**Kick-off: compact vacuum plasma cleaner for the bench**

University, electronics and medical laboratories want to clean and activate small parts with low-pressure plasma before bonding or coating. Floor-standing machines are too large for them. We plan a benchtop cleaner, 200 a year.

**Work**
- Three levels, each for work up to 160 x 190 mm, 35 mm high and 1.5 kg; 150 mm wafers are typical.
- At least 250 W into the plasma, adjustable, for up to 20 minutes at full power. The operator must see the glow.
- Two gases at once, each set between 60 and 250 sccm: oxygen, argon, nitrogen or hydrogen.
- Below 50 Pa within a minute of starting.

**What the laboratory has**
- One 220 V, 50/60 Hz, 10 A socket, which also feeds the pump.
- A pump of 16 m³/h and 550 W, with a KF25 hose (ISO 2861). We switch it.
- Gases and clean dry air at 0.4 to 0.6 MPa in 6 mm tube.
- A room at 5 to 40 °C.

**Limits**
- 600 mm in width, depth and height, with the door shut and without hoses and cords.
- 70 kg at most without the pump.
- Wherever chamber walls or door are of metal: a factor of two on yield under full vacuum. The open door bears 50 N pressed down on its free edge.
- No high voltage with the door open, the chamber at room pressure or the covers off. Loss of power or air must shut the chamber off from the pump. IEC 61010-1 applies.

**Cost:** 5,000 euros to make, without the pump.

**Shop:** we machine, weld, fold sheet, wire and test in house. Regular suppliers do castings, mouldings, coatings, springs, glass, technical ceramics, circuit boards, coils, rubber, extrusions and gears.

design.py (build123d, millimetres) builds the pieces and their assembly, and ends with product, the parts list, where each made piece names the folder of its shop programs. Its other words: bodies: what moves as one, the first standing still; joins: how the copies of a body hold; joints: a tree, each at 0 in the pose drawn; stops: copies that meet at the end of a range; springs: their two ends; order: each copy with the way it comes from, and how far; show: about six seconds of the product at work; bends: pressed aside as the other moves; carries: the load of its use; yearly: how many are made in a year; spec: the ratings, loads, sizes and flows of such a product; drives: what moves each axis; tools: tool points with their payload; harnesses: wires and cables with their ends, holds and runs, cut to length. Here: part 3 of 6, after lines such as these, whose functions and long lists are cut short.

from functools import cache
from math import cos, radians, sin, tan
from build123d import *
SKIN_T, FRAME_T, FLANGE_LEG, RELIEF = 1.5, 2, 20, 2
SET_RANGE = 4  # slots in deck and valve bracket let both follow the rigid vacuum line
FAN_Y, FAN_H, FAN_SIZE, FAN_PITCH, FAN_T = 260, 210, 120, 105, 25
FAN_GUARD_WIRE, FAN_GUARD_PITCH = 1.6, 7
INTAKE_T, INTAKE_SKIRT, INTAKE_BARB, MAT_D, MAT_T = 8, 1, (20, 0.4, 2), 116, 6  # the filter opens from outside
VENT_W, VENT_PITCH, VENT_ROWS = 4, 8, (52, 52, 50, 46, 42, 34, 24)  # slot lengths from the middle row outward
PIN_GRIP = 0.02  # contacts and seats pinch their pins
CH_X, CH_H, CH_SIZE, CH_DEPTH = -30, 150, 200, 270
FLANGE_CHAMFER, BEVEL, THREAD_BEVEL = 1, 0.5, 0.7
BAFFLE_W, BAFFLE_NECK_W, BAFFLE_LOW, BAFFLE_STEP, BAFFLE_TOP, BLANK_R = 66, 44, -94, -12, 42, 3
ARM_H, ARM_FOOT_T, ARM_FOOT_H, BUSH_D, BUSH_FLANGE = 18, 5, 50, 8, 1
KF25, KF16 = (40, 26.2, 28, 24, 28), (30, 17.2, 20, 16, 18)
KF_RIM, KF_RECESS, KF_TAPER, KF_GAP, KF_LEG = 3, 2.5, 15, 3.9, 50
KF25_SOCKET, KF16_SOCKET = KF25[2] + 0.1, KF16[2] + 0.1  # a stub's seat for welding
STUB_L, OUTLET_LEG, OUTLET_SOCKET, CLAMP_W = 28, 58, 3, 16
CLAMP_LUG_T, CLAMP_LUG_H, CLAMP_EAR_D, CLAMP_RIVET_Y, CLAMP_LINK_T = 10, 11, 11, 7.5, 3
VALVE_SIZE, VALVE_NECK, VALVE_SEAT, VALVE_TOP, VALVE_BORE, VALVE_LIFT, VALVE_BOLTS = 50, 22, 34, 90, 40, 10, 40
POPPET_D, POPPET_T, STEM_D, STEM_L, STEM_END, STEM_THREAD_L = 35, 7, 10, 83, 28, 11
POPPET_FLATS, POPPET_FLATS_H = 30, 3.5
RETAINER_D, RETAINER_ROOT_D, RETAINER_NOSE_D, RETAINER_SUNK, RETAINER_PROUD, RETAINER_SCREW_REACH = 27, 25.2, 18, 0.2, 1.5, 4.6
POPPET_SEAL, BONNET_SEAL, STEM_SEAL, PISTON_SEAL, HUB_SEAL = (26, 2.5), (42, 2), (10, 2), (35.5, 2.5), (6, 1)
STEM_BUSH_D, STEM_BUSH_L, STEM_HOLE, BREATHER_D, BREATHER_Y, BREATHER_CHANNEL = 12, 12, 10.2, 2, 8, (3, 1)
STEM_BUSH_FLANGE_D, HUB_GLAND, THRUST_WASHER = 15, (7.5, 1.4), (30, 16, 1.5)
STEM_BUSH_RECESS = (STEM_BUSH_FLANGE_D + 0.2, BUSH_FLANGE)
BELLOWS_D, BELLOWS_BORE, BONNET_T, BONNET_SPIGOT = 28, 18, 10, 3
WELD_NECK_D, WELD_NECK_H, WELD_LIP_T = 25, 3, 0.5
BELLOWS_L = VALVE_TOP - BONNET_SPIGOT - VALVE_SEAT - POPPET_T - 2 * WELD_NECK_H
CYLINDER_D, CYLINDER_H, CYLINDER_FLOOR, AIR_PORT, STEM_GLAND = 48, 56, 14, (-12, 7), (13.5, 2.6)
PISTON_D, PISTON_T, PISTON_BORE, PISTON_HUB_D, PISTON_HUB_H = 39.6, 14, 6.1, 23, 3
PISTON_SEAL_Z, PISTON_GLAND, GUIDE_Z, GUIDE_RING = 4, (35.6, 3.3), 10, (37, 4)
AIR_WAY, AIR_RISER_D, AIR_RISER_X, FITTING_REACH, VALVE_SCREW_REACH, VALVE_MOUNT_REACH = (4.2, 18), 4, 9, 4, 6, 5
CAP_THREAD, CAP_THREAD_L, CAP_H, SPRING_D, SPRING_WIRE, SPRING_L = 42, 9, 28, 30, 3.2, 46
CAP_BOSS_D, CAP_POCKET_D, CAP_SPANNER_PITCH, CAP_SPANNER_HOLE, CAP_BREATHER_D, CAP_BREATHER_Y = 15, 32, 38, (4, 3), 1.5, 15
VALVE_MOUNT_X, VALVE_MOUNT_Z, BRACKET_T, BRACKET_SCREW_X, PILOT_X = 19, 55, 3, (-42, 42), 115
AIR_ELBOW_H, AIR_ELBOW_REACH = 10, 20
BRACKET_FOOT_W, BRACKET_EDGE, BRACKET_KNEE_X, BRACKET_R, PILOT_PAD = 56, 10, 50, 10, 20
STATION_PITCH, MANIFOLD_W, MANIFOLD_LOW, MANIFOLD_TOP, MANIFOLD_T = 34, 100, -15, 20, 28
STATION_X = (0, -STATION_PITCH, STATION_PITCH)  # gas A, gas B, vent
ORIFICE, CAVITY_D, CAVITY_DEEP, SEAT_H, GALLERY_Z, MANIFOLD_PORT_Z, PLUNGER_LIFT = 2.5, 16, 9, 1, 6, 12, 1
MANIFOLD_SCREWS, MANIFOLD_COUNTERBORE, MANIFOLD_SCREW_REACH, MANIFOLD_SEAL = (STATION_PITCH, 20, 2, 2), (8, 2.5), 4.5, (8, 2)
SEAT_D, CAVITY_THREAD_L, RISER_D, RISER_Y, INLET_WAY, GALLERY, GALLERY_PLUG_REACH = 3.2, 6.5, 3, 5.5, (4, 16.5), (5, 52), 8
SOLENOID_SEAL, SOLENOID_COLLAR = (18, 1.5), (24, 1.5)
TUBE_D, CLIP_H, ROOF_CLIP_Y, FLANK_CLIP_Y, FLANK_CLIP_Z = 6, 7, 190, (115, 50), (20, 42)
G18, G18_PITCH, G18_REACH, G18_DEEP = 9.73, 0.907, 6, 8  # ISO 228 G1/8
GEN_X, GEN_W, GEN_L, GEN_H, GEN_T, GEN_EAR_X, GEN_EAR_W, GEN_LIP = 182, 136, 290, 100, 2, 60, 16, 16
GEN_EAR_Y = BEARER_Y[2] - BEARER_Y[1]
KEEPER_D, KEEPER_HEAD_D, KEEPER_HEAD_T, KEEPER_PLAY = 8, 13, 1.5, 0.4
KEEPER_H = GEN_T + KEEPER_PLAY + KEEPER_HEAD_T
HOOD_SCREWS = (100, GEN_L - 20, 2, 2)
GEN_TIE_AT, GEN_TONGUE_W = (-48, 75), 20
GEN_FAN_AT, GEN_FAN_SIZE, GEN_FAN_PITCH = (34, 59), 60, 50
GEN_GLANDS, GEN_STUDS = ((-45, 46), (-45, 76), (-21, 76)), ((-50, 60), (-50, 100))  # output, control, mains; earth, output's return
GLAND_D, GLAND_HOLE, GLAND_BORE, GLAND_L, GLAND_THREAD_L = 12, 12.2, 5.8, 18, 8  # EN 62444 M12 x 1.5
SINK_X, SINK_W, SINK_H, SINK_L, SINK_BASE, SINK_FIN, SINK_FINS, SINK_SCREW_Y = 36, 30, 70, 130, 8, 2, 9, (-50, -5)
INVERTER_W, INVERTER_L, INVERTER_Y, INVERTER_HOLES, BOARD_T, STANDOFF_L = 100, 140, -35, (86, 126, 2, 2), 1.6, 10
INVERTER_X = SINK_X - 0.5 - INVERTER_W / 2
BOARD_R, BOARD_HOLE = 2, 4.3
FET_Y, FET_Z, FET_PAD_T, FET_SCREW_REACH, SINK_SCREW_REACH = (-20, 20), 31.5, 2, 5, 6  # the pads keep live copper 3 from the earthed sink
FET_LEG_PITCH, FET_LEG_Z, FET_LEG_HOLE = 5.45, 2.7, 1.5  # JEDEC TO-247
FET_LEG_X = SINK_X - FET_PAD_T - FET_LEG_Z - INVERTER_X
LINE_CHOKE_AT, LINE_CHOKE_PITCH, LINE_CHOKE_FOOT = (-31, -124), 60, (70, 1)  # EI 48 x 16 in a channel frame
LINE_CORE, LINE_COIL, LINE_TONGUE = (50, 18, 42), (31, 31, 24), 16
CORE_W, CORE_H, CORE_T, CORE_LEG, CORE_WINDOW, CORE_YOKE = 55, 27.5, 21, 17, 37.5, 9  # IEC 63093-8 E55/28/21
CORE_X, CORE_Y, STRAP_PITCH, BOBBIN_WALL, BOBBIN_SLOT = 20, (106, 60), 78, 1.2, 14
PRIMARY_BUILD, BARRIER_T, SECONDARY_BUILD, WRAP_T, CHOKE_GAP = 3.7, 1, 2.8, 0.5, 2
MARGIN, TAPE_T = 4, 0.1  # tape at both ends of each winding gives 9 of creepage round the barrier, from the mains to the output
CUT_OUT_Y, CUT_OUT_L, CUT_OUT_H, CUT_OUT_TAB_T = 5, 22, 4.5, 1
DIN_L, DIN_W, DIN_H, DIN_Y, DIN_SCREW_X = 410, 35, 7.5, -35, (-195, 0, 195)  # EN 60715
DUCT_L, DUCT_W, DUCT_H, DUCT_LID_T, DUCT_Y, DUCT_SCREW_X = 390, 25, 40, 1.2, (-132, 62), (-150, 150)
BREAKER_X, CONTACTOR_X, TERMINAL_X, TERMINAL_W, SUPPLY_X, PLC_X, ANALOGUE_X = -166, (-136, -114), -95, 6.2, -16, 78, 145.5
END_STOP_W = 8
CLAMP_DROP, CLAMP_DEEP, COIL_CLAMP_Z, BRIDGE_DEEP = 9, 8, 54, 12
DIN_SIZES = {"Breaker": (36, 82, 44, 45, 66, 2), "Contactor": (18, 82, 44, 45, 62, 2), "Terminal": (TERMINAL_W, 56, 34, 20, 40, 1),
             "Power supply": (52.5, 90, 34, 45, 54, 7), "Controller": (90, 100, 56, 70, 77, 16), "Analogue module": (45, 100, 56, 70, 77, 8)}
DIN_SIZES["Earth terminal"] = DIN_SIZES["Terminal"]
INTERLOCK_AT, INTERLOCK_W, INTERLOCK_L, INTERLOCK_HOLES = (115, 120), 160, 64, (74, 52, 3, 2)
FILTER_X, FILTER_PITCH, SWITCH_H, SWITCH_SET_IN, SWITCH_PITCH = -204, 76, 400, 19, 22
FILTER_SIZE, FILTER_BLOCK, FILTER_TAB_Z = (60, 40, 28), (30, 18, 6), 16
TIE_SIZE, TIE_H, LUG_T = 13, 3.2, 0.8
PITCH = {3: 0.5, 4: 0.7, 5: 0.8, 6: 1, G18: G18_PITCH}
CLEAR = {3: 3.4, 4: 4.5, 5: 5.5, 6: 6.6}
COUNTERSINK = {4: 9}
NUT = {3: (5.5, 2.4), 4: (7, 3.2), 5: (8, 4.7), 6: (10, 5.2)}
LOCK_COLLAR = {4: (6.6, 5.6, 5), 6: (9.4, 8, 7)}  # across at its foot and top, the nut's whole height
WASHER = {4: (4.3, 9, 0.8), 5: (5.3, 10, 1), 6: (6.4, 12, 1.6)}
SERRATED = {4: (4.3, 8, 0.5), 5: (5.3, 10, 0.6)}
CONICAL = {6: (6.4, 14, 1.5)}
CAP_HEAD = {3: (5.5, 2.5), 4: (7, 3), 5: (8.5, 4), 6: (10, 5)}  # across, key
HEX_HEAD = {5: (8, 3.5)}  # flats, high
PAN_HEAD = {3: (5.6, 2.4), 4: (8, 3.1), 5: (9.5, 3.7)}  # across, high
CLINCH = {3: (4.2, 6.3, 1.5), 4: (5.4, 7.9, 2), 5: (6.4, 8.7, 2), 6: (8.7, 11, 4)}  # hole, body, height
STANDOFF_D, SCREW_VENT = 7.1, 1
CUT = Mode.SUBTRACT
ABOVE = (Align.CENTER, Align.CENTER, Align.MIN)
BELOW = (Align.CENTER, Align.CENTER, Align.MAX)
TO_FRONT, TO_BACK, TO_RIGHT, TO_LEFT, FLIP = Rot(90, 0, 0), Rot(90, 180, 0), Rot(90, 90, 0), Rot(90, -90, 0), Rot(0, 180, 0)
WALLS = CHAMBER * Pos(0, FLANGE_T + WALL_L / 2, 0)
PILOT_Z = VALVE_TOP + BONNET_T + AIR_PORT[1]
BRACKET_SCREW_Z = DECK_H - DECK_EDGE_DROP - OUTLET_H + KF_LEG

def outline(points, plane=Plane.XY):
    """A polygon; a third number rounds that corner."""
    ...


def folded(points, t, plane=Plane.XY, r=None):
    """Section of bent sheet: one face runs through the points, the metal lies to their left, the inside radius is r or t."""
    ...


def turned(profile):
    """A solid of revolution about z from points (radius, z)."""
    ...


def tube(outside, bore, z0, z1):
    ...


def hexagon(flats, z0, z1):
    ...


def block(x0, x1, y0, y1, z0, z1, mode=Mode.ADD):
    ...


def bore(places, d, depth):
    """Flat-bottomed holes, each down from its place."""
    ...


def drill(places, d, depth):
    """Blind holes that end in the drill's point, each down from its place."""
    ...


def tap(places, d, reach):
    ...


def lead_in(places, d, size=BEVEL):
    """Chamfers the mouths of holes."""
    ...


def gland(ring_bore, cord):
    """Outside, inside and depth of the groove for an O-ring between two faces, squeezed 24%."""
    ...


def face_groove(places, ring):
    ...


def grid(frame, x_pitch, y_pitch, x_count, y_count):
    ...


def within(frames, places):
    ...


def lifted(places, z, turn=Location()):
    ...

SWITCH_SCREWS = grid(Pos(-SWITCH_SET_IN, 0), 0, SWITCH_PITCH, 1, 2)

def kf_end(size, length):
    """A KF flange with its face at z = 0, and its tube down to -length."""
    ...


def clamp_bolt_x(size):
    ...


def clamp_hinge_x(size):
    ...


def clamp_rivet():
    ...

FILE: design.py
def clamp_link(size, play=0):
    with BuildPart() as part:
        with BuildSketch(), Locations((clamp_hinge_x(size), 0)):
            SlotCenterToCenter(2 * CLAMP_RIVET_Y, 8 + play, 90)
        extrude(amount=(CLAMP_LINK_T + play) / 2, both=True)
    return part.part


def clamp_half(size, side):
    """Half a KF clamp about the joint's middle: bolt lug toward -x, hinge ear toward +x."""
    flange, outer, inner, root = size[0] / 2, size[0] / 2 + 5.5, size[2] / 2 + 1.5, size[0] / 2 + 2.2
    mouth, floor = (KF_GAP / 2 + KF_RIM + (flange - r) * tan(radians(KF_TAPER)) for r in (inner, root))
    half, ear = CLAMP_W / 2, (clamp_hinge_x(size), side * CLAMP_RIVET_Y)
    with BuildPart() as part:
        add(turned([(0, -half), (outer, -half, 4), (outer, half, 4), (0, half)]))
        with BuildSketch():
            RectangleRounded(6 - clamp_bolt_x(size), 2 * CLAMP_LUG_H, 1, align=(Align.MAX, Align.CENTER))
            SlotCenterPoint((flange, ear[1]), ear, CLAMP_EAR_D)
        extrude(amount=CLAMP_LUG_T / 2, both=True)
        with Locations(ear):
            add(clamp_rivet())
        add(turned([(0, -half), (inner, -half), (inner, -mouth), (root, -floor), (root, floor), (inner, mouth), (inner, half), (0, half)]), mode=CUT)
        block(-60, 60, side, -side * 60, -half, half, CUT)
    return part.part


def make_clamp_jaw(size):
    """The half that carries the swing bolt and the hinge link."""
    with BuildPart() as part:
        add([clamp_half(size, 1), clamp_link(size)])
        with Locations((clamp_bolt_x(size), CLAMP_RIVET_Y)):
            add(clamp_rivet())
            Cylinder(CLAMP_EAR_D / 2, 5)
            Cylinder(2.5, CLAMP_RIVET_Y + 26, align=ABOVE, rotation=(90, 0, 0))
    return part.part


def make_clamp_bow(size):
    """The bolt swings into its fork."""
    with BuildPart() as part:
        add(clamp_half(size, -1))
        add(clamp_link(size, 0.1), mode=CUT)
        with BuildSketch(Plane.XZ):
            SlotCenterPoint((clamp_bolt_x(size) - 6, 0), (clamp_bolt_x(size), 0), CLEAR[5])
        extrude(amount=CLAMP_LUG_H, mode=CUT)
    return part.part


def make_wing_nut():
    with BuildPart() as part:
        add(turned([(0, 0), (4.8, 0), (4, 13), (0, 13)]))
        extrude(outline([(3, 5), (11, 16, 4), (11, 27, 3.5), (3, 27, 3.5), (3, 13), (-3, 13), (-3, 27, 3.5), (-11, 27, 3.5), (-11, 16, 4), (-3, 5)], Plane.YZ), 1.2, both=True)
        Hole(2.5)
    return part.part


def make_vacuum_gauge():
    """Pirani head; z = 0 is its KF16 face."""
    with BuildPart() as part:
        add(kf_end(KF16, 22))
        add(turned([(0, -88), (6, -88), (6, -80), (17, -80, 2), (17, -22, 2), (0, -22)]))
    return part.part


# ---- Isolation valve: air lifts the poppet, a spring shuts it

VALVE_SCREWS = grid(Pos(), VALVE_BOLTS, VALVE_BOLTS, 2, 2)
VALVE_MOUNTS = grid(Pos(0, VALVE_MOUNT_Z), 2 * VALVE_MOUNT_X, 0, 2, 1)
PILOT_SCREWS = grid(Pos(0, -9), 18, 0, 2, 1)
PILOT_TAPS = within([Pos(PILOT_X, PILOT_Z)], PILOT_SCREWS)
PILOT_AXIS = VALVE_SIZE / 2 + AIR_PORT[0]
PILOT_WAYS = [Rot(0, 0, turn) * Pos(reach, 0, PILOT_AXIS) * Rot(0, 90, 0) for turn, reach in ((0, 16), (180, 16), (-90, 14))]  # to the cylinder, supply, exhaust
VALVE_OUTLET = Pos(0, VALVE_SIZE / 2, KF_LEG) * TO_BACK
VALVE_MOUNT_TAPS = within([Pos(0, -VALVE_SIZE / 2) * TO_FRONT], VALVE_MOUNTS)
AIR_TAP = Pos(VALVE_SIZE / 2, *AIR_PORT) * TO_RIGHT
CAP_SPANNER_HOLES = grid(Pos(0, 0, CAP_H), CAP_SPANNER_PITCH, 0, 2, 1)
POPPET_RECESS = gland(*POPPET_SEAL)[::2]
RETAINER_TAP = Pos(0, 0, POPPET_RECESS[1]) * FLIP
ROD_SEAL_Z = CYLINDER_FLOOR / 2
PISTON_SUNK = VALVE_TOP + BONNET_T + CYLINDER_H - VALVE_SEAT - STEM_L
CAP_SEAT, CAP_STOP = PISTON_T + SPRING_L + THRUST_WASHER[2] - PISTON_SUNK, STEM_END + VALVE_LIFT - PISTON_SUNK


def make_valve_body():
    half = VALVE_SIZE / 2
    with BuildPart() as part:
        block(-half, half, -half, half, VALVE_NECK, VALVE_TOP)
        with Locations(Rot(180, 0, 0)):
            add(kf_end(KF25, VALVE_NECK))
        Hole(KF25[3] / 2)
        bore([(0, 0, VALVE_TOP)], VALVE_BORE, VALVE_TOP - VALVE_SEAT)
        bore([VALVE_OUTLET], KF25_SOCKET, OUTLET_SOCKET)
        bore([VALVE_OUTLET], KF25[3], half)
        tap(lifted(VALVE_SCREWS, VALVE_TOP), 4, VALVE_SCREW_REACH)
        tap(VALVE_MOUNT_TAPS, 4, VALVE_MOUNT_REACH)
    return part.part


def weld_neck():
    """Stands on z = 0; the bellows' last leaf is edge-welded to its thin lip."""
    neck, lip, under = WELD_NECK_D / 2, BELLOWS_D / 2, WELD_NECK_H - WELD_LIP_T
    return turned([(0, 0), (neck, 0), (neck, under), (lip, under), (lip, WELD_NECK_H), (0, WELD_NECK_H)])


def make_valve_poppet():
    """z = 0 is the face on the seat; the end is M6. Two flats on the plate take the piston nut's torque."""
    stem, top = STEM_D / 2 - 0.025, STEM_L + STEM_END
    with BuildPart() as part:
        add(turned([(0, 0), (POPPET_D / 2, 0), (POPPET_D / 2, POPPET_T), (stem, POPPET_T), (stem, STEM_L - 3 * BEVEL), (stem - BEVEL, STEM_L),
                    (3, STEM_L), (3, top - THREAD_BEVEL), (3 - THREAD_BEVEL, top), (0, top)]))
        with Locations((0, 0, POPPET_T)):
            add(weld_neck())
        for side in (-1, 1):
            block(side * POPPET_FLATS / 2, side * POPPET_D, -POPPET_D, POPPET_D, POPPET_T - POPPET_FLATS_H, POPPET_T, CUT)
        bore([FLIP], *POPPET_RECESS)
        tap([RETAINER_TAP], 4, RETAINER_SCREW_REACH)
    return part.part


def make_seal_retainer():
    """In the poppet's recess; its coned rim keeps the rush of air from drawing the O-ring out."""
    floor, nose = POPPET_RECESS[1], RETAINER_NOSE_D / 2
    with BuildPart() as part:
        add(turned([(0, -RETAINER_PROUD), (nose, -RETAINER_PROUD), (nose + RETAINER_PROUD + RETAINER_SUNK, RETAINER_SUNK),
                    (RETAINER_D / 2, RETAINER_SUNK), (RETAINER_ROOT_D / 2, floor), (0, floor)]))
        with Locations(Pos(0, 0, -RETAINER_PROUD) * FLIP):
            CounterSinkHole(CLEAR[4] / 2, COUNTERSINK[4] / 2, counter_sink_angle=90)
    return part.part


def make_valve_bellows():
    return tube(BELLOWS_D, BELLOWS_BORE, 0, BELLOWS_L)  # the room that its leaves take


def make_valve_bonnet():
    with BuildPart() as part:
        Box(VALVE_SIZE, VALVE_SIZE, BONNET_T, align=ABOVE)
        Cylinder(VALVE_BORE / 2 - 0.05, BONNET_SPIGOT, align=BELOW)
        chamfer(part.edges().group_by(Axis.Z)[0], BEVEL)
        with Locations(Pos(0, 0, -BONNET_SPIGOT) * FLIP):
            add(weld_neck())
        Hole(STEM_BUSH_D / 2)  # H7
        bore([(0, 0, BONNET_T)], *STEM_BUSH_RECESS)
        lead_in([(0, 0, BONNET_T - BUSH_FLANGE)], STEM_BUSH_D, BEVEL / 2)
        face_groove([FLIP], BONNET_SEAL)
        with Locations(*VALVE_SCREWS):
            Hole(CLEAR[4] / 2)
        # The bellows breathes through a hole and a channel under the cylinder.
        bore([(0, BREATHER_Y, BONNET_T)], BREATHER_D, BONNET_T + BONNET_SPIGOT + WELD_NECK_H)
        with BuildSketch(Plane.XY.offset(BONNET_T)):
            SlotCenterPoint((0, VALVE_SIZE / 2), (0, BREATHER_Y), BREATHER_CHANNEL[0])
        extrude(amount=-BREATHER_CHANNEL[1], mode=CUT)
    return part.part


def make_stem_bush():
    """Its flange is shut in between bonnet and cylinder."""
    with BuildPart() as part:
        Cylinder(STEM_BUSH_D / 2, STEM_BUSH_L, align=BELOW)
        Cylinder(STEM_BUSH_FLANGE_D / 2, BUSH_FLANGE, align=BELOW)
        Hole(STEM_D / 2)
    return part.part


def make_valve_cylinder():
    """M42 x 1 for the cap; under the thread a cone leads the piston's seal in."""
    (port_y, port_z), r, relief = AIR_PORT, VALVE_BORE / 2, CYLINDER_H - CAP_THREAD_L - 2
    with BuildPart() as part:
        Box(VALVE_SIZE, VALVE_SIZE, CYLINDER_FLOOR, align=ABOVE)
        Cylinder(CYLINDER_D / 2, CYLINDER_H, align=ABOVE)
        add(turned([(0, CYLINDER_FLOOR), (r, CYLINDER_FLOOR), (r, relief - 2), (r + 0.5, relief), (CAP_THREAD / 2, relief),
                    (CAP_THREAD / 2, CYLINDER_H), (0, CYLINDER_H)]), mode=CUT)
        Hole(STEM_HOLE / 2)
        add(tube(STEM_GLAND[0], STEM_D, ROD_SEAL_Z - STEM_GLAND[1] / 2, ROD_SEAL_Z + STEM_GLAND[1] / 2), mode=CUT)
        with Locations(*VALVE_SCREWS):
            Hole(CLEAR[4] / 2)
        tap([AIR_TAP], 5, FITTING_REACH)
        drill([AIR_TAP], *AIR_WAY)
        bore([(AIR_RISER_X, port_y, CYLINDER_FLOOR)], AIR_RISER_D, CYLINDER_FLOOR - port_z)
    return part.part


def make_valve_piston():
    """Runs on its guide ring, and lies flat on the stem's shoulder. The hub centres the spring; an O-ring under the nut's washer seals its bore."""
    with BuildPart() as part:
        Cylinder(PISTON_D / 2, PISTON_T, align=ABOVE)
        chamfer(part.edges().filter_by(GeomType.CIRCLE), BEVEL)
        Cylinder(PISTON_HUB_D / 2, PISTON_T + PISTON_HUB_H, align=ABOVE)
        chamfer(part.edges().group_by(Axis.Z)[-1], BEVEL)
        Hole(PISTON_BORE / 2)
        for z, (root, width) in ((PISTON_SEAL_Z, PISTON_GLAND), (GUIDE_Z, GUIDE_RING)):
            add(tube(VALVE_BORE, root, z - width / 2, z + width / 2), mode=CUT)
        bore([(0, 0, PISTON_T + PISTON_HUB_H)], *HUB_GLAND)
    return part.part


def make_guide_ring():
    """Split, so that it springs over the piston."""
    root, width = GUIDE_RING
    with BuildPart() as part:
        Cylinder(VALVE_BORE / 2 - 0.03, width - 0.1)
        Hole(root / 2)
        block(0, VALVE_BORE, -0.75, 0.75, -width, width, CUT)
    return part.part


def make_valve_spring():
    return tube(SPRING_D, SPRING_D - 2 * SPRING_WIRE, 0, SPRING_L)  # the room that its coils take


def make_thrust_washer():
    """The cap turns on it, so that it can't wind up the spring and the bellows."""
    outside, inside, thick = THRUST_WASHER
    return tube(outside, inside, 0, thick)

def make_valve_cap():
    """z = 0 lies on the cylinder. Its pocket centres the spring, and its boss stops the stem."""
    boss, pocket, thread, rim = CAP_BOSS_D / 2, CAP_POCKET_D / 2, CAP_THREAD / 2, CYLINDER_D / 2
    root = thread - THREAD_BEVEL
    with BuildPart() as part:
        add(turned([(0, CAP_STOP), (boss, CAP_STOP), (boss, CAP_SEAT), (pocket, CAP_SEAT), (pocket, -CAP_THREAD_L),
                    (root, -CAP_THREAD_L), (thread, THREAD_BEVEL - CAP_THREAD_L), (thread, -RELIEF - THREAD_BEVEL), (root, -RELIEF), (root, 0),
                    (rim, 0), (rim, CAP_H - 1), (rim - 1, CAP_H), (0, CAP_H)]))
        drill(CAP_SPANNER_HOLES, *CAP_SPANNER_HOLE)  # for a pin spanner
        bore([(0, CAP_BREATHER_Y, CAP_H)], CAP_BREATHER_D, CAP_H - CAP_SEAT)  # the spring's room breathes here
    return part.part


def make_valve_bracket():
    """Hangs the valve and its pilot from the deck; z = 0 lies on the valve."""
    left, right, foot = BRACKET_SCREW_X[0] - BRACKET_EDGE, PILOT_X + PILOT_PAD, BRACKET_FOOT_W / 2
    low, arm, top = VALVE_MOUNT_Z - BRACKET_EDGE, PILOT_Z - PILOT_PAD, BRACKET_SCREW_Z + BRACKET_EDGE - RELIEF
    with BuildPart() as part:
        extrude(outline([(-foot, low, BLANK_R), (foot, low, BLANK_R), (BRACKET_KNEE_X, arm, BRACKET_R), (right, arm, BLANK_R), (right, top, BLANK_R),
                         (left, top, BLANK_R), (left, PILOT_Z, BRACKET_R)]), BRACKET_T)
        with Locations(*VALVE_MOUNTS):
            Hole(CLEAR[4] / 2)
        with BuildSketch(), Locations(*[(x, BRACKET_SCREW_Z) for x in BRACKET_SCREW_X]):
            SlotCenterToCenter(SET_RANGE, 5, 90)
        extrude(amount=BRACKET_T, mode=CUT)
        with Locations(*PILOT_TAPS):
            Hole(1.5)  # M3
    return part.part


def make_pilot_valve():
    """Lies on z = 0, its coil toward y."""
    with BuildPart() as part:
        block(-14, 14, 10, 42, 0.5, 22)
        fillet(part.edges().filter_by(Axis.Y), 3)
        block(-16, 16, -14, 10, 0, 22)
        with Locations(Pos(0, 42, PILOT_AXIS) * Rot(-90, 0, 0)):
            add(hexagon(10, 0, 4))
        bore(PILOT_WAYS, 5, 6)
        with Locations(*PILOT_SCREWS):
            Hole(CLEAR[3] / 2)
    return part.part


def make_pilot_silencer():
    with BuildPart() as part:
        add(turned([(0, -FITTING_REACH), (2.5, -FITTING_REACH), (2.5, 0), (3.5, 0), (3.5, 3), (2.5, 12), (0, 12)]))
        add(hexagon(8, 0, 3))
        bore([(0, 0, 10)], 2.5, 10 + FITTING_REACH)
    return part.part


AIR_MOUTH = Pos(AIR_ELBOW_REACH, 0, AIR_ELBOW_H) * Rot(0, 90, 0)


def make_air_fitting():
    """Swivel elbow, M5 to tube of 6, which leaves along x."""
    top = AIR_ELBOW_H + 5.5
    with BuildPart() as part:
        add(turned([(0, -FITTING_REACH), (2.5, -FITTING_REACH), (2.5, 0), (3.5, 0), (3.5, 4), (5.5, 4), (5.5, top, 2), (0, top)]))
        add(hexagon(8, 0, 3))
        with Locations(AIR_MOUTH):
            Cylinder(5.2, AIR_ELBOW_REACH, align=BELOW)
        bore([(0, 0, AIR_ELBOW_H + 1)], 2.4, AIR_ELBOW_H + 1 + FITTING_REACH)
        bore([AIR_MOUTH], 4, AIR_ELBOW_REACH)
    return part.part


# ---- Gas manifold: three seats under solenoid plungers

CAVITIES = [Pos(x, 0, MANIFOLD_T) for x in STATION_X]
RISERS = within(CAVITIES, [Pos(0, RISER_Y, -CAVITY_DEEP)])
MANIFOLD_INLETS = [Pos(x, MANIFOLD_TOP, MANIFOLD_PORT_Z) * Rot(-90, 0, 0) for x in STATION_X]
MANIFOLD_OUTLETS = [Pos(x, 0) * FLIP for x in STATION_X[::2]]
MANIFOLD_HOLES = grid(Pos(0, 0, MANIFOLD_T), *MANIFOLD_SCREWS)
GALLERY_MOUTH = Pos(-MANIFOLD_W / 2, 0, GALLERY_Z) * Rot(0, -90, 0)


def make_manifold():
    """z = 0 lies on the chamber. Each inlet rises into its cavity; a gallery joins the seat of gas B to the outlet of gas A."""
    with BuildPart() as part:
        block(-MANIFOLD_W / 2, MANIFOLD_W / 2, MANIFOLD_LOW, MANIFOLD_TOP, 0, MANIFOLD_T)
        bore(CAVITIES, CAVITY_D - 1, CAVITY_DEEP)
        bore(CAVITIES, CAVITY_D, CAVITY_THREAD_L)  # M16 x 1
        with Locations(*lifted(CAVITIES, -CAVITY_DEEP)):
            Cylinder(SEAT_D / 2, SEAT_H, align=ABOVE)
        bore(CAVITIES[::2], ORIFICE, MANIFOLD_T)
        bore(CAVITIES[1:2], ORIFICE, MANIFOLD_T - GALLERY_Z)
        tap(MANIFOLD_INLETS, G18, G18_REACH)
        drill(MANIFOLD_INLETS, *INLET_WAY)
        bore(RISERS, RISER_D, MANIFOLD_T - CAVITY_DEEP - MANIFOLD_PORT_Z)
        drill([GALLERY_MOUTH], *GALLERY)
        tap([GALLERY_MOUTH], 6, GALLERY_PLUG_REACH)
        face_groove(MANIFOLD_OUTLETS, MANIFOLD_SEAL)
        face_groove(CAVITIES, SOLENOID_SEAL)
        bore(MANIFOLD_HOLES, CLEAR[4], MANIFOLD_T)
        bore(MANIFOLD_HOLES, *MANIFOLD_COUNTERBORE)
    return part.part


def make_solenoid():
    """Its collar lies on the manifold at z = 0, over an O-ring."""
    with BuildPart() as part:
        Cylinder(CAVITY_D / 2, 5, align=BELOW)
        Cylinder(SOLENOID_COLLAR[0] / 2, SOLENOID_COLLAR[1], align=ABOVE)
        add([hexagon(19, 0, 5), hexagon(13, 35, 40)])
        block(-11, 11, -17, 11, 5, 35)
        bore([(0, 0, 16 + PLUNGER_LIFT)], 8.1, 30)
    return part.part


def make_plunger():
    with BuildPart() as part:
        add(turned([(0, SEAT_H - CAVITY_DEEP), (3, SEAT_H - CAVITY_DEEP), (4, -6), (4, 16), (0, 16)]))
    return part.part


def make_gallery_plug():
    with BuildPart() as part:
        Cylinder(3, GALLERY_PLUG_REACH, align=BELOW)
        add(hexagon(9, 0, 3.5))
    return part.part


def make_vent_filter():
    with BuildPart() as part:
        add(turned([(0, -6), (G18 / 2, -6), (G18 / 2, 0), (5.5, 0), (5.5, 4), (4, 18), (0, 18)]))
        add(hexagon(13, 0, 4))
        bore([(0, 0, 15)], 5, 21)
    return part.part


ELBOW_H, ELBOW_REACH = 13, 20


def make_gas_elbow():
    """Swivel elbow, G1/8 to tube of 6, which leaves along x."""
    with BuildPart() as part:
        add(turned([(0, -6), (G18 / 2, -6), (G18 / 2, 0), (5.8, 0), (5.8, ELBOW_H + 6, 2), (0, ELBOW_H + 6)]))
        add(hexagon(12, 0, 5))
        mouth = Pos(ELBOW_REACH, 0, ELBOW_H) * Rot(0, 90, 0)
        with Locations(mouth):
            Cylinder(5.2, ELBOW_REACH, align=BELOW)
        bore([(0, 0, ELBOW_H + 2.5)], 4.5, ELBOW_H + 9)
        bore([mouth], 4, ELBOW_REACH)
    return part.part


def make_tube_clip():
    """Sticks on z = 0; the tube runs along y."""
    with BuildPart() as part:
        Box(16, 16, 2, align=ABOVE)
        Box(TUBE_D + 3, 8, CLIP_H + TUBE_D / 2 + 1.5, align=ABOVE)
        bore([Pos(0, 4, CLIP_H) * TO_BACK], TUBE_D, 8)  # its latch, which opens to free the tube, is drawn shut
    return part.part


# ---- Generator

GEN_EARS = grid(Pos(), 2 * GEN_EAR_X, 2 * GEN_EAR_Y, 2, 2)
FRONT_EARS, REAR_EARS = GEN_EARS[::2], GEN_EARS[1::2]
INVERTER_POSTS = grid(Pos(INVERTER_X, INVERTER_Y), *INVERTER_HOLES)
SINK_SCREWS = [Pos(SINK_BASE / 2, y) for y in SINK_SCREW_Y]
STRAP_SCREWS = [place for y in CORE_Y for place in grid(Pos(CORE_X, y), STRAP_PITCH, 0, 2, 1)]
LINE_CHOKE_SCREWS = grid(Pos(*LINE_CHOKE_AT), LINE_CHOKE_PITCH, 0, 2, 1)
FETS = [Pos(0, y, FET_Z - GEN_T) * TO_LEFT for y in FET_Y]
CUT_OUT_TAP = Pos(SINK_BASE / 2, CUT_OUT_Y, SINK_H)


def make_generator_tray():
    end = GEN_L / 2
    with BuildPart() as part:
        section = [(GEN_LIP - end, GEN_H), (-end, GEN_H), (-end, 0), (end, 0), (end, GEN_H), (end - GEN_LIP, GEN_H)]
        extrude(folded(section, GEN_T, Plane.YZ), GEN_W / 2, both=True)
        # Four ears stay flat when the ends are bent up.
        with GridLocations(2 * GEN_EAR_X, GEN_L, 2, 2):
            Box(GEN_EAR_W + 2 * RELIEF, 12, 24, align=ABOVE, mode=CUT)
        with BuildSketch(), GridLocations(2 * GEN_EAR_X, 0, 2, 1):
            RectangleRounded(GEN_EAR_W, 2 * GEN_EAR_Y + 14, 3)
            # The front ones are forks, which slide under two keepers.
            SlotCenterPoint((0, -GEN_EAR_Y - GEN_EAR_W), (0, -GEN_EAR_Y), KEEPER_D + KEEPER_PLAY, mode=CUT)
        extrude(amount=GEN_T)
        with BuildSketch(Plane.XY.offset(GEN_H)):  # a tongue on the rear lip carries the control cable
            SlotArc(Edge.make_line(GEN_TIE_AT, (GEN_TIE_AT[0], end - GEN_LIP + 1)), GEN_TONGUE_W)
        extrude(amount=-GEN_T)
        bore(lifted(REAR_EARS + [Pos(SINK_X, INVERTER_Y) * place for place in SINK_SCREWS], GEN_T), CLEAR[4], GEN_T)
        bore(lifted(STRAP_SCREWS + LINE_CHOKE_SCREWS, GEN_T) + grid(Pos(0, 0, GEN_H), *HOOD_SCREWS), CLINCH[4][0], GEN_T)
        bore(lifted(INVERTER_POSTS, GEN_T), STANDOFF_D, GEN_T)
        bore(grid(Pos(GEN_FAN_AT[0], -end, GEN_FAN_AT[1]) * TO_FRONT, GEN_FAN_PITCH, GEN_FAN_PITCH, 2, 2), CLEAR[4], GEN_T)
        bore([Pos(x, end, z) * TO_BACK for x, z in GEN_GLANDS], GLAND_HOLE, GEN_T)
        bore([(*at, GEN_T) for at in GEN_STUDS], 4, GEN_T)
        with BuildSketch(Plane.XZ), Locations(GEN_FAN_AT), GridLocations(0, 7, 1, 7):
            SlotOverall(40, VENT_W)
        extrude(amount=GEN_L, both=True, mode=CUT)
    return part.part


def make_generator_keeper():
    """Stands on the front bearer, where no tool reaches once the deck is in."""
    with BuildPart() as part:
        Cylinder(KEEPER_D / 2, KEEPER_H, align=ABOVE)
        with Locations((0, 0, KEEPER_H)):
            Cylinder(KEEPER_HEAD_D / 2, KEEPER_HEAD_T, align=BELOW)
        chamfer(part.edges().filter_by(GeomType.CIRCLE).group_by(SortBy.RADIUS)[-1].sort_by(Axis.Z)[0], BEVEL)
        Hole(CLEAR[4] / 2)
    return part.part


def make_generator_hood():
    """z = 0 lies on the tray's lips."""
    half, low = GEN_W / 2 + 2 * SKIN_T, 0.5 - GEN_H
    with BuildPart() as part:
        extrude(folded([(half, low), (half, SKIN_T), (-half, SKIN_T), (-half, low)], SKIN_T, Plane.XZ), GEN_L / 2, both=True)
        bore(grid(Pos(0, 0, SKIN_T), *HOOD_SCREWS), CLEAR[4], SKIN_T)
    return part.part


def make_heat_sink():
    """An extruded profile; the transistors lie on x = 0, the foot on z = 0."""
    foot = 3
    pitch = (SINK_H - foot) / SINK_FINS
    with BuildPart() as part:
        with BuildSketch(Plane.XZ):
            Rectangle(SINK_BASE, SINK_H, align=Align.MIN)
            Rectangle(SINK_W, foot, align=Align.MIN)
            with Locations(*[(0, SINK_H - k * pitch) for k in range(SINK_FINS)]):
                Rectangle(SINK_W, SINK_FIN, align=(Align.MIN, Align.MAX))
        extrude(amount=SINK_L / 2, both=True)
        tap(lifted(SINK_SCREWS, 0, FLIP), 4, SINK_SCREW_REACH)
        tap([*FETS, CUT_OUT_TAP], 3, FET_SCREW_REACH)
    return part.part


def make_inverter_board():
    with BuildPart() as part:
        with BuildSketch():
            RectangleRounded(INVERTER_W, INVERTER_L, BOARD_R)
            with GridLocations(*INVERTER_HOLES):
                Circle(BOARD_HOLE / 2, mode=CUT)
            with Locations(*[(FET_LEG_X, y) for y in FET_Y]), GridLocations(0, FET_LEG_PITCH, 1, 3):
                Circle(FET_LEG_HOLE / 2, mode=CUT)
        extrude(amount=BOARD_T)
    return part.part


def make_transistor():
    """TO-247, about its screw hole, its back on z = 0."""
    with BuildPart() as part:
        block(-7.9, 7.9, -14.8, 6.2, 0, 5)
        Hole(1.8)
        with Locations((0, -14.8, FET_LEG_Z)), GridLocations(FET_LEG_PITCH, 0, 3, 1):
            Box(1.3, 8.5, 0.6, align=(Align.CENTER, Align.MAX, Align.CENTER))
    return part.part


def make_transistor_pad():
    with BuildPart() as part:
        block(-10, 10, -17, 8, 0, FET_PAD_T)
        Hole(1.6)
    return part.part


def make_thermal_cut_out():
    """About its screw; the leads leave toward -y."""
    with BuildPart() as part:
        block(-4, 4, -CUT_OUT_L, -6, 0, CUT_OUT_H)
        fillet(part.edges().filter_by(Axis.Y).group_by(Axis.Z)[-1], 1.5)
        with BuildSketch():
            SlotCenterPoint((0, -3), (0, 0), 7)
        extrude(amount=CUT_OUT_TAB_T)
        Hole(CLEAR[3] / 2)
    return part.part


def make_core_half():
    """Its ground faces lie on z = 0."""
    with BuildPart() as part:
        Box(CORE_W, CORE_T, CORE_H, align=ABOVE)
        with GridLocations((CORE_WINDOW + CORE_LEG) / 2, 0, 2, 1):
            Box((CORE_WINDOW - CORE_LEG) / 2, CORE_T, CORE_H - CORE_YOKE, align=ABOVE, mode=CUT)
    return part.part


def make_gapped_core_half():
    with BuildPart() as part:
        add(make_core_half())
        Box(CORE_LEG, CORE_T, CHOKE_GAP, align=ABOVE, mode=CUT)
    return part.part


def coil(inner, outer, height):
    """A sleeve round the core's middle leg, between two distances from it."""
    with BuildPart() as part:
        with BuildSketch():
            RectangleRounded(CORE_LEG + 2 * outer, CORE_T + 2 * outer, outer)
            RectangleRounded(CORE_LEG + 2 * inner, CORE_T + 2 * inner, inner, mode=CUT)
        extrude(amount=height / 2, both=True)
    return part.part


BOBBIN_H = 2 * (CORE_H - CORE_YOKE)
WINDING_H = BOBBIN_H - 2 * BOBBIN_WALL
COPPER_H = WINDING_H - 2 * MARGIN
OVER_PRIMARY = BOBBIN_WALL + PRIMARY_BUILD
OVER_BARRIER = OVER_PRIMARY + BARRIER_T
OVER_SECONDARY = OVER_BARRIER + SECONDARY_BUILD
MARGINS = [Pos(0, 0, side * (COPPER_H + MARGIN) / 2) for side in (-1, 1)]


def lead_slot(side, low, outer=CORE_T / 2):
    """The primary's sleeved leads leave at the front (-1), the secondary's at the rear (1)."""
    block(-BOBBIN_SLOT / 2, BOBBIN_SLOT / 2, side * (CORE_T / 2 + BOBBIN_WALL), side * (CORE_T / 2 + outer), low, BOBBIN_H, CUT)


def make_bobbin():
    with BuildPart() as part:
        add(coil(0.1, 9.7, BOBBIN_H))
        add(coil(BOBBIN_WALL, 11, WINDING_H), mode=CUT)
        for side in (-1, 1):
            lead_slot(side, 0)
    return part.part


def margin(inner, outer, side):
    """Its last turn passes over the leads."""
    with BuildPart() as part:
        add(coil(inner, outer, MARGIN))
        lead_slot(side, -MARGIN, outer - TAPE_T)
    return part.part


def make_primary_margin():
    return margin(BOBBIN_WALL, OVER_PRIMARY, -1)


def make_primary_winding():
    return coil(BOBBIN_WALL, OVER_PRIMARY, COPPER_H)


def make_winding_barrier():
    return coil(OVER_PRIMARY, OVER_BARRIER, WINDING_H)


def make_secondary_margin():
    return margin(OVER_BARRIER, OVER_SECONDARY, 1)


def make_secondary_winding():
    return coil(OVER_BARRIER, OVER_SECONDARY, COPPER_H)


def make_outer_wrap():
    return coil(OVER_SECONDARY, OVER_SECONDARY + WRAP_T, WINDING_H)


def make_choke_winding():
    return coil(BOBBIN_WALL, OVER_PRIMARY, COPPER_H)


def make_core_strap():
    half, end, top = CORE_W / 2 + SKIN_T, STRAP_PITCH / 2 + 7, 2 * CORE_H
    with BuildPart() as part:
        extrude(folded([(-end, 0), (-half, 0), (-half, top), (half, top), (half, 0), (end, 0)], SKIN_T, Plane.XZ), CORE_T / 2, both=True)
        with GridLocations(STRAP_PITCH, 0, 2, 1):
            Hole(CLEAR[4] / 2)
    return part.part


def make_line_choke():
    """Its gapped core and frame, standing on z = 0."""
    (long, thick), (_, stack, high), (wide, _, window) = LINE_CHOKE_FOOT, LINE_CORE, LINE_COIL
    with BuildPart() as part:
        Box(*LINE_CORE, align=ABOVE)
        fillet(part.edges().filter_by(Axis.Y).group_by(Axis.Z)[-1], 2 * thick)
        with BuildSketch():
            RectangleRounded(long, stack, BLANK_R)
            with GridLocations(LINE_CHOKE_PITCH, 0, 2, 1):
                Circle(CLEAR[4] / 2, mode=CUT)
        extrude(amount=thick)
        with Locations((0, 0, high / 2)), GridLocations((wide + LINE_TONGUE) / 2, 0, 2, 1):
            Box((wide - LINE_TONGUE) / 2, stack, window, mode=CUT)
    return part.part


def make_line_choke_coil():
    """Bobbin, winding and outer tape."""
    wide, deep, high = LINE_COIL
    with BuildPart() as part:
        with BuildSketch(Plane.XY.offset(LINE_CORE[2] / 2)):
            RectangleRounded(wide, deep, (deep - LINE_CORE[1]) / 2 - 1)
            Rectangle(LINE_TONGUE, LINE_CORE[1], mode=CUT)
        extrude(amount=high / 2, both=True)
    return part.part


def make_fan(size, pitch):
    """Frame, struts and motor; it lies on its wall at z = 0."""
    with BuildPart() as part:
        with BuildSketch():
            RectangleRounded(size, size, 4)
            Circle(size / 2 - 2, mode=CUT)
            with GridLocations(pitch, pitch, 2, 2):
                Circle(CLEAR[4] / 2, mode=CUT)
        extrude(amount=FAN_T)
        with PolarLocations(0, 2, 45, 180):
            Box(size - 2, 3, 3, align=ABOVE)
        Cylinder(size / 5, 3, align=ABOVE)
        Cylinder(size / 8, FAN_T - 5, align=ABOVE)
    return part.part


def make_fan_rotor(size):
    with BuildPart() as part:
        with Locations((0, 0, 14)), PolarLocations(size / 3 - 2, 7):
            Box(size / 3 - 3, size / 6, 1.2, rotation=(40, 0, 0))
        with Locations((0, 0, 4)):
            Cylinder(size / 5, FAN_T - 5, align=ABOVE)
        bore([(0, 0, FAN_T - 5)], size / 4 + 0.1, FAN_T)
    return part.part


def make_fan_guard():
    """Rings of wire on a cross with four eyes, which lies on z = 0."""
    r, reach = FAN_GUARD_WIRE / 2, FAN_PITCH / 2 ** 0.5
    with BuildPart() as part:
        with PolarLocations(0, 2, 45, 180):
            Box(2 * reach, FAN_GUARD_WIRE, FAN_GUARD_WIRE, align=ABOVE)
        with GridLocations(FAN_PITCH, FAN_PITCH, 2, 2):
            Cylinder(CLEAR[4] / 2 + FAN_GUARD_WIRE, FAN_GUARD_WIRE, align=ABOVE)
            Hole(CLEAR[4] / 2)
        with Locations((0, 0, FAN_GUARD_WIRE + r / 2)):
            for radius in range(FAN_GUARD_PITCH, FAN_SIZE // 2, FAN_GUARD_PITCH):
                Torus(radius, r)
    return part.part


def make_intake_frame():
    """Lies on the wall at z = 0, round the dust mat."""
    long, deep, high = INTAKE_BARB
    with BuildPart() as part:
        with BuildSketch():
            RectangleRounded(FAN_SIZE, FAN_SIZE, 4)
            Circle(MAT_D / 2, mode=CUT)
        extrude(amount=MAT_T)
        with Locations((0, 0, MAT_T)), GridLocations(FAN_PITCH, FAN_PITCH, 2, 2):
            CounterSinkHole(CLEAR[4] / 2, COUNTERSINK[4] / 2, counter_sink_angle=90)
        with GridLocations(FAN_SIZE, 0, 2, 1):
            Box(2 * deep, long + RELIEF, high, align=ABOVE, mode=CUT)
    return part.part


def make_intake_grille():
    """Snaps over the frame by two barbs, which are ramped both ways, so that it pulls off by hand."""
    (long, deep, high), half = INTAKE_BARB, FAN_SIZE / 2
    with BuildPart() as part:
        with BuildSketch(Plane.XY.offset(INTAKE_T)):
            RectangleRounded(FAN_SIZE + 2 * INTAKE_SKIRT, FAN_SIZE + 2 * INTAKE_SKIRT, 4 + INTAKE_SKIRT)
            for radius in range(MAT_D // 2 - 2, 10, -14):
                Circle(radius + 2)
                Circle(radius, mode=CUT)
            with PolarLocations(0, 4, 0, 180):
                Rectangle(MAT_D, 2)
        extrude(amount=BEVEL - INTAKE_T)
        with BuildSketch():
            RectangleRounded(FAN_SIZE, FAN_SIZE, 4)
        extrude(amount=MAT_T, mode=CUT)
        for side in (-1, 1):
            extrude(outline([(side * half, BEVEL), (side * half, high), (side * (half - deep), high - deep)], Plane.XZ), long / 2, both=True)
    return part.part


def make_dust_mat():
    with BuildPart() as part:
        Cylinder(MAT_D / 2, MAT_T, align=ABOVE)
    return part.part


def make_grommet(hole, sheet):
    """The sheet lies from z = 0 down."""
    r = hole / 2
    with BuildPart() as part:
        add(turned([(r - 2, -sheet - 2), (r + 2, -sheet - 2, 1), (r + 2, -sheet), (r, -sheet), (r, 0), (r + 2, 0), (r + 2, 2, 1), (r - 2, 2)]))
    return part.part


def make_cable_gland():
    """Its shoulder lies on z = 0; drawn closed on its cable."""
    r, inner = GLAND_D / 2, GLAND_BORE / 2
    with BuildPart() as part:
        add([hexagon(15, 0, 4), hexagon(15, 7, 13)])
        add(turned([(0, -GLAND_THREAD_L), (r, -GLAND_THREAD_L), (r, 13), (7.4, 13), (7.4, GLAND_L, 3.5), (0, GLAND_L)]))
        Hole(inner)
    return part.part


# ---- Controls

def make_tie_mount():
    """Sticks on z = 0; a cable tie passes under its bridge either way."""
    with BuildPart() as part:
        with BuildSketch():
            RectangleRounded(TIE_SIZE, TIE_SIZE, 1)
        extrude(amount=1)
        Box(8, 8, TIE_H, align=ABOVE)
        with Locations((0, 0, 1)), PolarLocations(0, 2, 0, 180):
            Box(8, 3.8, 1.4, align=ABOVE, mode=CUT)
    return part.part


def make_din_rail():
    lip, web = DIN_W / 2, 13.5
    with BuildPart() as part:
        hat = [(-lip, DIN_H - 1), (-web, DIN_H - 1), (-web, 0), (web, 0), (web, DIN_H - 1), (lip, DIN_H - 1)]
        extrude(folded(hat, 1, Plane.YZ, r=0.5), DIN_L / 2, both=True)
        bore([(x, 0, 1) for x in DIN_SCREW_X], CLEAR[4], 1)
    return part.part


def din_unit(name):
    """A unit clipped over the rail's lips at z = 0; wires enter both ends, under a row of screws on each shoulder."""
    width, length, shoulder, nose, height, poles = DIN_SIZES[name]
    end, lip, pitch = length / 2, DIN_W / 2, width / poles
    right = [(lip, 0), (lip, -1), (lip - 0.5, -1), (lip, -4), (end, -4), (end, shoulder), (nose / 2, shoulder), (nose / 2, height)]
    with BuildPart() as part:
        extrude(outline(right + [(-y, z) for y, z in right[::-1]], Plane.YZ), width / 2, both=True)
        screws, head = grid(Pos(0, 0, shoulder), pitch, length - 10, poles, 2), min(6, 0.6 * pitch)
        bore(screws, head, 2)
        with Locations(*screws):
            Box(0.2 * head, 0.9 * head, 3, align=BELOW, mode=CUT)
        for y, turn in ((-end, TO_FRONT), (end, TO_BACK)):
            bore(grid(Pos(0, y, shoulder - CLAMP_DROP) * turn, pitch, 0, poles, 1), min(6, 0.7 * pitch), CLAMP_DEEP)
    return part.part


def nose_of(name):
    return Plane.XY.offset(DIN_SIZES[name][4])


def make_breaker():
    """Two poles, their toggles tied by a bar."""
    pole = DIN_SIZES["Breaker"][0] / 2
    with BuildPart() as part:
        add(din_unit("Breaker"))
        with Locations(nose_of("Breaker")):
            with GridLocations(pole, 0, 2, 1):
                Box(10, 20, 3, align=BELOW, mode=CUT)
            with Locations(Pos(0, 0, -5) * Rot(-30, 0, 0)):
                with GridLocations(pole, 0, 2, 1):
                    Box(8, 4, 14, align=ABOVE)
                with Locations((0, 0, 14)):
                    Box(2 * pole - 4, 5, 5)
    return part.part


COIL_CLAMPS = Pos(0, DIN_SIZES["Contactor"][3] / 2, COIL_CLAMP_Z) * TO_BACK


def make_contactor():
    with BuildPart() as part:
        add(din_unit("Contactor"))
        bore(grid(COIL_CLAMPS, DIN_SIZES["Contactor"][0] / 2, 0, 2, 1), 3.5, CLAMP_DEEP)
        with Locations(nose_of("Contactor")):
            Box(8, 4, 1, align=BELOW, mode=CUT)  # flag window
    return part.part


def make_terminal():
    with BuildPart() as part:
        add(din_unit("Terminal"))
        with Locations((0, 0, DIN_SIZES["Terminal"][4])):
            Box(3, 1 - PIN_GRIP, BRIDGE_DEEP, align=BELOW, mode=CUT)
    return part.part


def make_terminal_bridge():
    """Plugs into two neighbouring terminals."""
    with BuildPart() as part:
        Box(2 * TERMINAL_W - 1.5, 3, 5, align=ABOVE)
        with GridLocations(TERMINAL_W, 0, 2, 1):
            Box(3, 1, BRIDGE_DEEP - 1, align=BELOW)
    return part.part


def make_end_stop():
    """Its screw clamps it to the rail."""
    lip = DIN_W / 2
    right = [(lip, 0), (lip, -1), (lip - 0.5, -1), (lip, -4), (22, -4), (22, 12), (9, 28)]
    with BuildPart() as part:
        extrude(outline(right + [(-y, z) for y, z in right[::-1]], Plane.YZ), END_STOP_W / 2, both=True)
        bore([(0, 0, 28)], 5.5, 8)
    return part.part


def make_power_supply():
    _, _, shoulder, nose, height, _ = DIN_SIZES["Power supply"]
    with BuildPart() as part:
        add(din_unit("Power supply"))
        with Locations((0, 0, (shoulder + height) / 2)), GridLocations(5, nose, 9, 2):
            Box(2, 4, 12, mode=CUT)  # air slots
        bore([(18, 14, height)], 4, 3)  # voltage trimmer
    return part.part


def plc_module(name):
    """A row of status windows along each row of clamps, and a flap between them."""
    width, _, _, nose, _, poles = DIN_SIZES[name]
    with BuildPart() as part:
        add(din_unit(name))
        chamfer(part.edges().group_by(Axis.Z)[-1], 1)
        with BuildSketch(nose_of(name)):
            Rectangle(width - 10, nose / 2)
            Rectangle(width - 11.5, nose / 2 - 1.5, mode=CUT)
            with GridLocations(width / poles, nose - 12, poles - 2, 2):
                Rectangle(2, 3)
        extrude(amount=-0.6, mode=CUT)
    return part.part


def make_controller():
    return plc_module("Controller")


def make_analogue_module():
    return plc_module("Analogue module")


def make_wire_duct():
    with BuildPart() as part:
        Box(DUCT_L, DUCT_W, DUCT_H, align=ABOVE)
        with Locations((0, 0, 1.5)):
            Box(DUCT_L, DUCT_W - 3, DUCT_H, align=ABOVE, mode=CUT)
        with Locations((0, 0, 10)), GridLocations(15, 0, 25, 1):
            Box(8, DUCT_W, DUCT_H, align=ABOVE, mode=CUT)
        bore([(x, 0, 1.5) for x in DUCT_SCREW_X], CLEAR[4], 1.5)
    return part.part


def make_duct_lid():
    with BuildPart() as part:
        block(-DUCT_L / 2, DUCT_L / 2, -DUCT_W / 2 - 1, DUCT_W / 2 + 1, -4, DUCT_LID_T)
        Box(DUCT_L, DUCT_W, 4, align=BELOW, mode=CUT)
    return part.part


def make_interlock_board():
    with BuildPart() as part:
        with BuildSketch():
            RectangleRounded(INTERLOCK_W, INTERLOCK_L, BOARD_R)
            with GridLocations(*INTERLOCK_HOLES):
                Circle(BOARD_HOLE / 2, mode=CUT)
        extrude(amount=BOARD_T)
    return part.part


FILTER_ENDS = [Pos(side * FILTER_SIZE[0] / 2, 0, FILTER_TAB_Z) * turn for side, turn in ((1, TO_RIGHT), (-1, TO_LEFT))]  # line, load


def make_mains_filter():
    with BuildPart() as part:
        Box(*FILTER_SIZE, align=ABOVE)
        fillet(part.edges().filter_by(Axis.Z), 3)
        with BuildSketch():
            SlotCenterToCenter(FILTER_PITCH, 12)
            with GridLocations(FILTER_PITCH, 0, 2, 1):
                Circle(CLEAR[4] / 2, mode=CUT)
        extrude(amount=1)
        with Locations(*FILTER_ENDS):
            Box(*FILTER_BLOCK, align=BELOW, mode=CUT)
    return part.part


def make_filter_terminals():
    """Carries two tabs through the filter's earthed can."""
    with BuildPart() as part:
        Box(*FILTER_BLOCK, align=BELOW)
    return part.part


def make_panel_switch():
    """Lies on the post at z = 0; the rear panel, at x = 0, holds its plunger in."""
    with BuildPart() as part:
        block(-25, -8, -14, 14, 0, 10)
        block(-8, 0, -2, 2, 3, 7)
        with Locations(*SWITCH_SCREWS):
            Hole(1.6)
    return part.part


# ---- Standard parts

def shank(d, length):
    tip = 0.6 * PITCH[d]
    return [(0, -length), (d / 2 - tip, -length), (d / 2, tip - length)]


@cache
def make_cap_screw(d, length):
    """ISO 4762."""
    head, key = CAP_HEAD[d]
    with BuildPart() as part:
        add(turned([*shank(d, length), (d / 2, 0), (head / 2, 0), (head / 2, 0.9 * d), (head / 2 - 0.1 * d, d), (0, d)]))
        add(hexagon(key, 0.45 * d, d), mode=CUT)
    return part.part


def make_hex_screw(d, length):
    """ISO 4017."""
    flats, high = HEX_HEAD[d]
    with BuildPart() as part:
        add(turned([*shank(d, length), (d / 2, 0), (flats, 0), (flats, high - flats / 2 * tan(radians(30))), (flats / 2 - 0.1, high), (0, high)]))
        add(hexagon(flats, -length, high), mode=Mode.INTERSECT)
    return part.part


@cache
def make_pan_screw(d, length):
    """ISO 7045."""
    head, high = PAN_HEAD[d]
    with BuildPart() as part:
        add(turned([*shank(d, length), (d / 2, 0), (head / 2, 0), (head / 2, high, 0.6 * high), (0, high)]))
        with Locations((0, 0, high)), PolarLocations(0, 2, 0, 180):
            Box(d, 0.2 * d, 0.55 * high, align=BELOW, mode=CUT)
    return part.part


def make_button_screw(d, length):
    """ISO 7380."""
    rim, crown, high = 0.95 * d, 0.39 * d, 0.55 * d
    with BuildPart() as part:
        with BuildSketch(Plane.XZ):
            with BuildLine():
                Polyline((crown, high), (0, high), *shank(d, length), (d / 2, 0), (rim, 0), (rim, 0.15 * high))
                RadiusArc((rim, 0.15 * high), (crown, high), -1.2 * d)
            make_face()
        revolve()
        add(hexagon(0.625 * d, 0.4 * high, high), mode=CUT)
    return part.part


@cache
def make_countersunk_screw(d, length):
    """ISO 10642."""
    with BuildPart() as part:
        add(turned([*shank(d, length), (d / 2, -0.62 * d), (1.12 * d, 0), (0, 0)]))
        add(hexagon(0.625 * d, -0.45 * d, 0), mode=CUT)
    return part.part


def vented(screw):
    """Drilled along its axis, so that no air is trapped under it."""
    with BuildPart() as part:
        add(screw)
        Hole(SCREW_VENT / 2)
    return part.part


@cache
def make_nut(d, flats=None, high=None):
    """ISO 4032, or a thin panel nut of the sizes given."""
    with BuildPart() as part:
        add(hexagon(flats or NUT[d][0], 0, high or NUT[d][1]))
        Hole(d / 2)
    return part.part


@cache
def make_lock_nut(d):
    """With a nylon insert."""
    foot, top, high = LOCK_COLLAR[d]
    with BuildPart() as part:
        add(make_nut(d))
        add(turned([(d / 2, NUT[d][1]), (foot / 2, NUT[d][1]), (top / 2, high), (d / 2, high)]))
    return part.part


@cache
def make_washer(d):
    """ISO 7089."""
    inside, outside, thick = WASHER[d]
    return tube(outside, inside, 0, thick)


@cache
def make_serrated_washer(d):
    """DIN 6798 A, pressed flat."""
    inside, outside, thick = SERRATED[d]
    with BuildPart() as part:
        add(tube(outside, inside, 0, thick))
        with PolarLocations(outside / 2, 12):
            Box(2, 0.4, thick, align=ABOVE, mode=CUT)
    return part.part


def make_conical_washer(d):
    """DIN 6796, pressed flat."""
    inside, outside, thick = CONICAL[d]
    return tube(outside, inside, 0, thick)


@cache
def make_clinch_nut(d):
    hole, body, high = CLINCH[d]
    return turned([(d / 2, -0.9), (hole / 2, -0.9), (hole / 2, 0), (body / 2, 0), (body / 2, high), (d / 2, high)])


@cache
def make_standoff():
    return tube(STANDOFF_D, 4, 0, STANDOFF_L)


def make_stud(d, length):
    return turned([(0, 0), (d / 2, 0), (d / 2, length - 0.5), (d / 2 - 0.5, length), (0, length)])


@cache
def make_o_ring(inside, cord):
    with BuildPart() as part:
        Torus((inside + cord) / 2, cord / 2)
    return part.part

# ---- Where the repeated pieces stand

SIDES = [WALLS * Pos(-CH_SIZE / 2, 0, 0) * TO_RIGHT, WALLS * Pos(CH_SIZE / 2, 0, 0) * TO_LEFT]
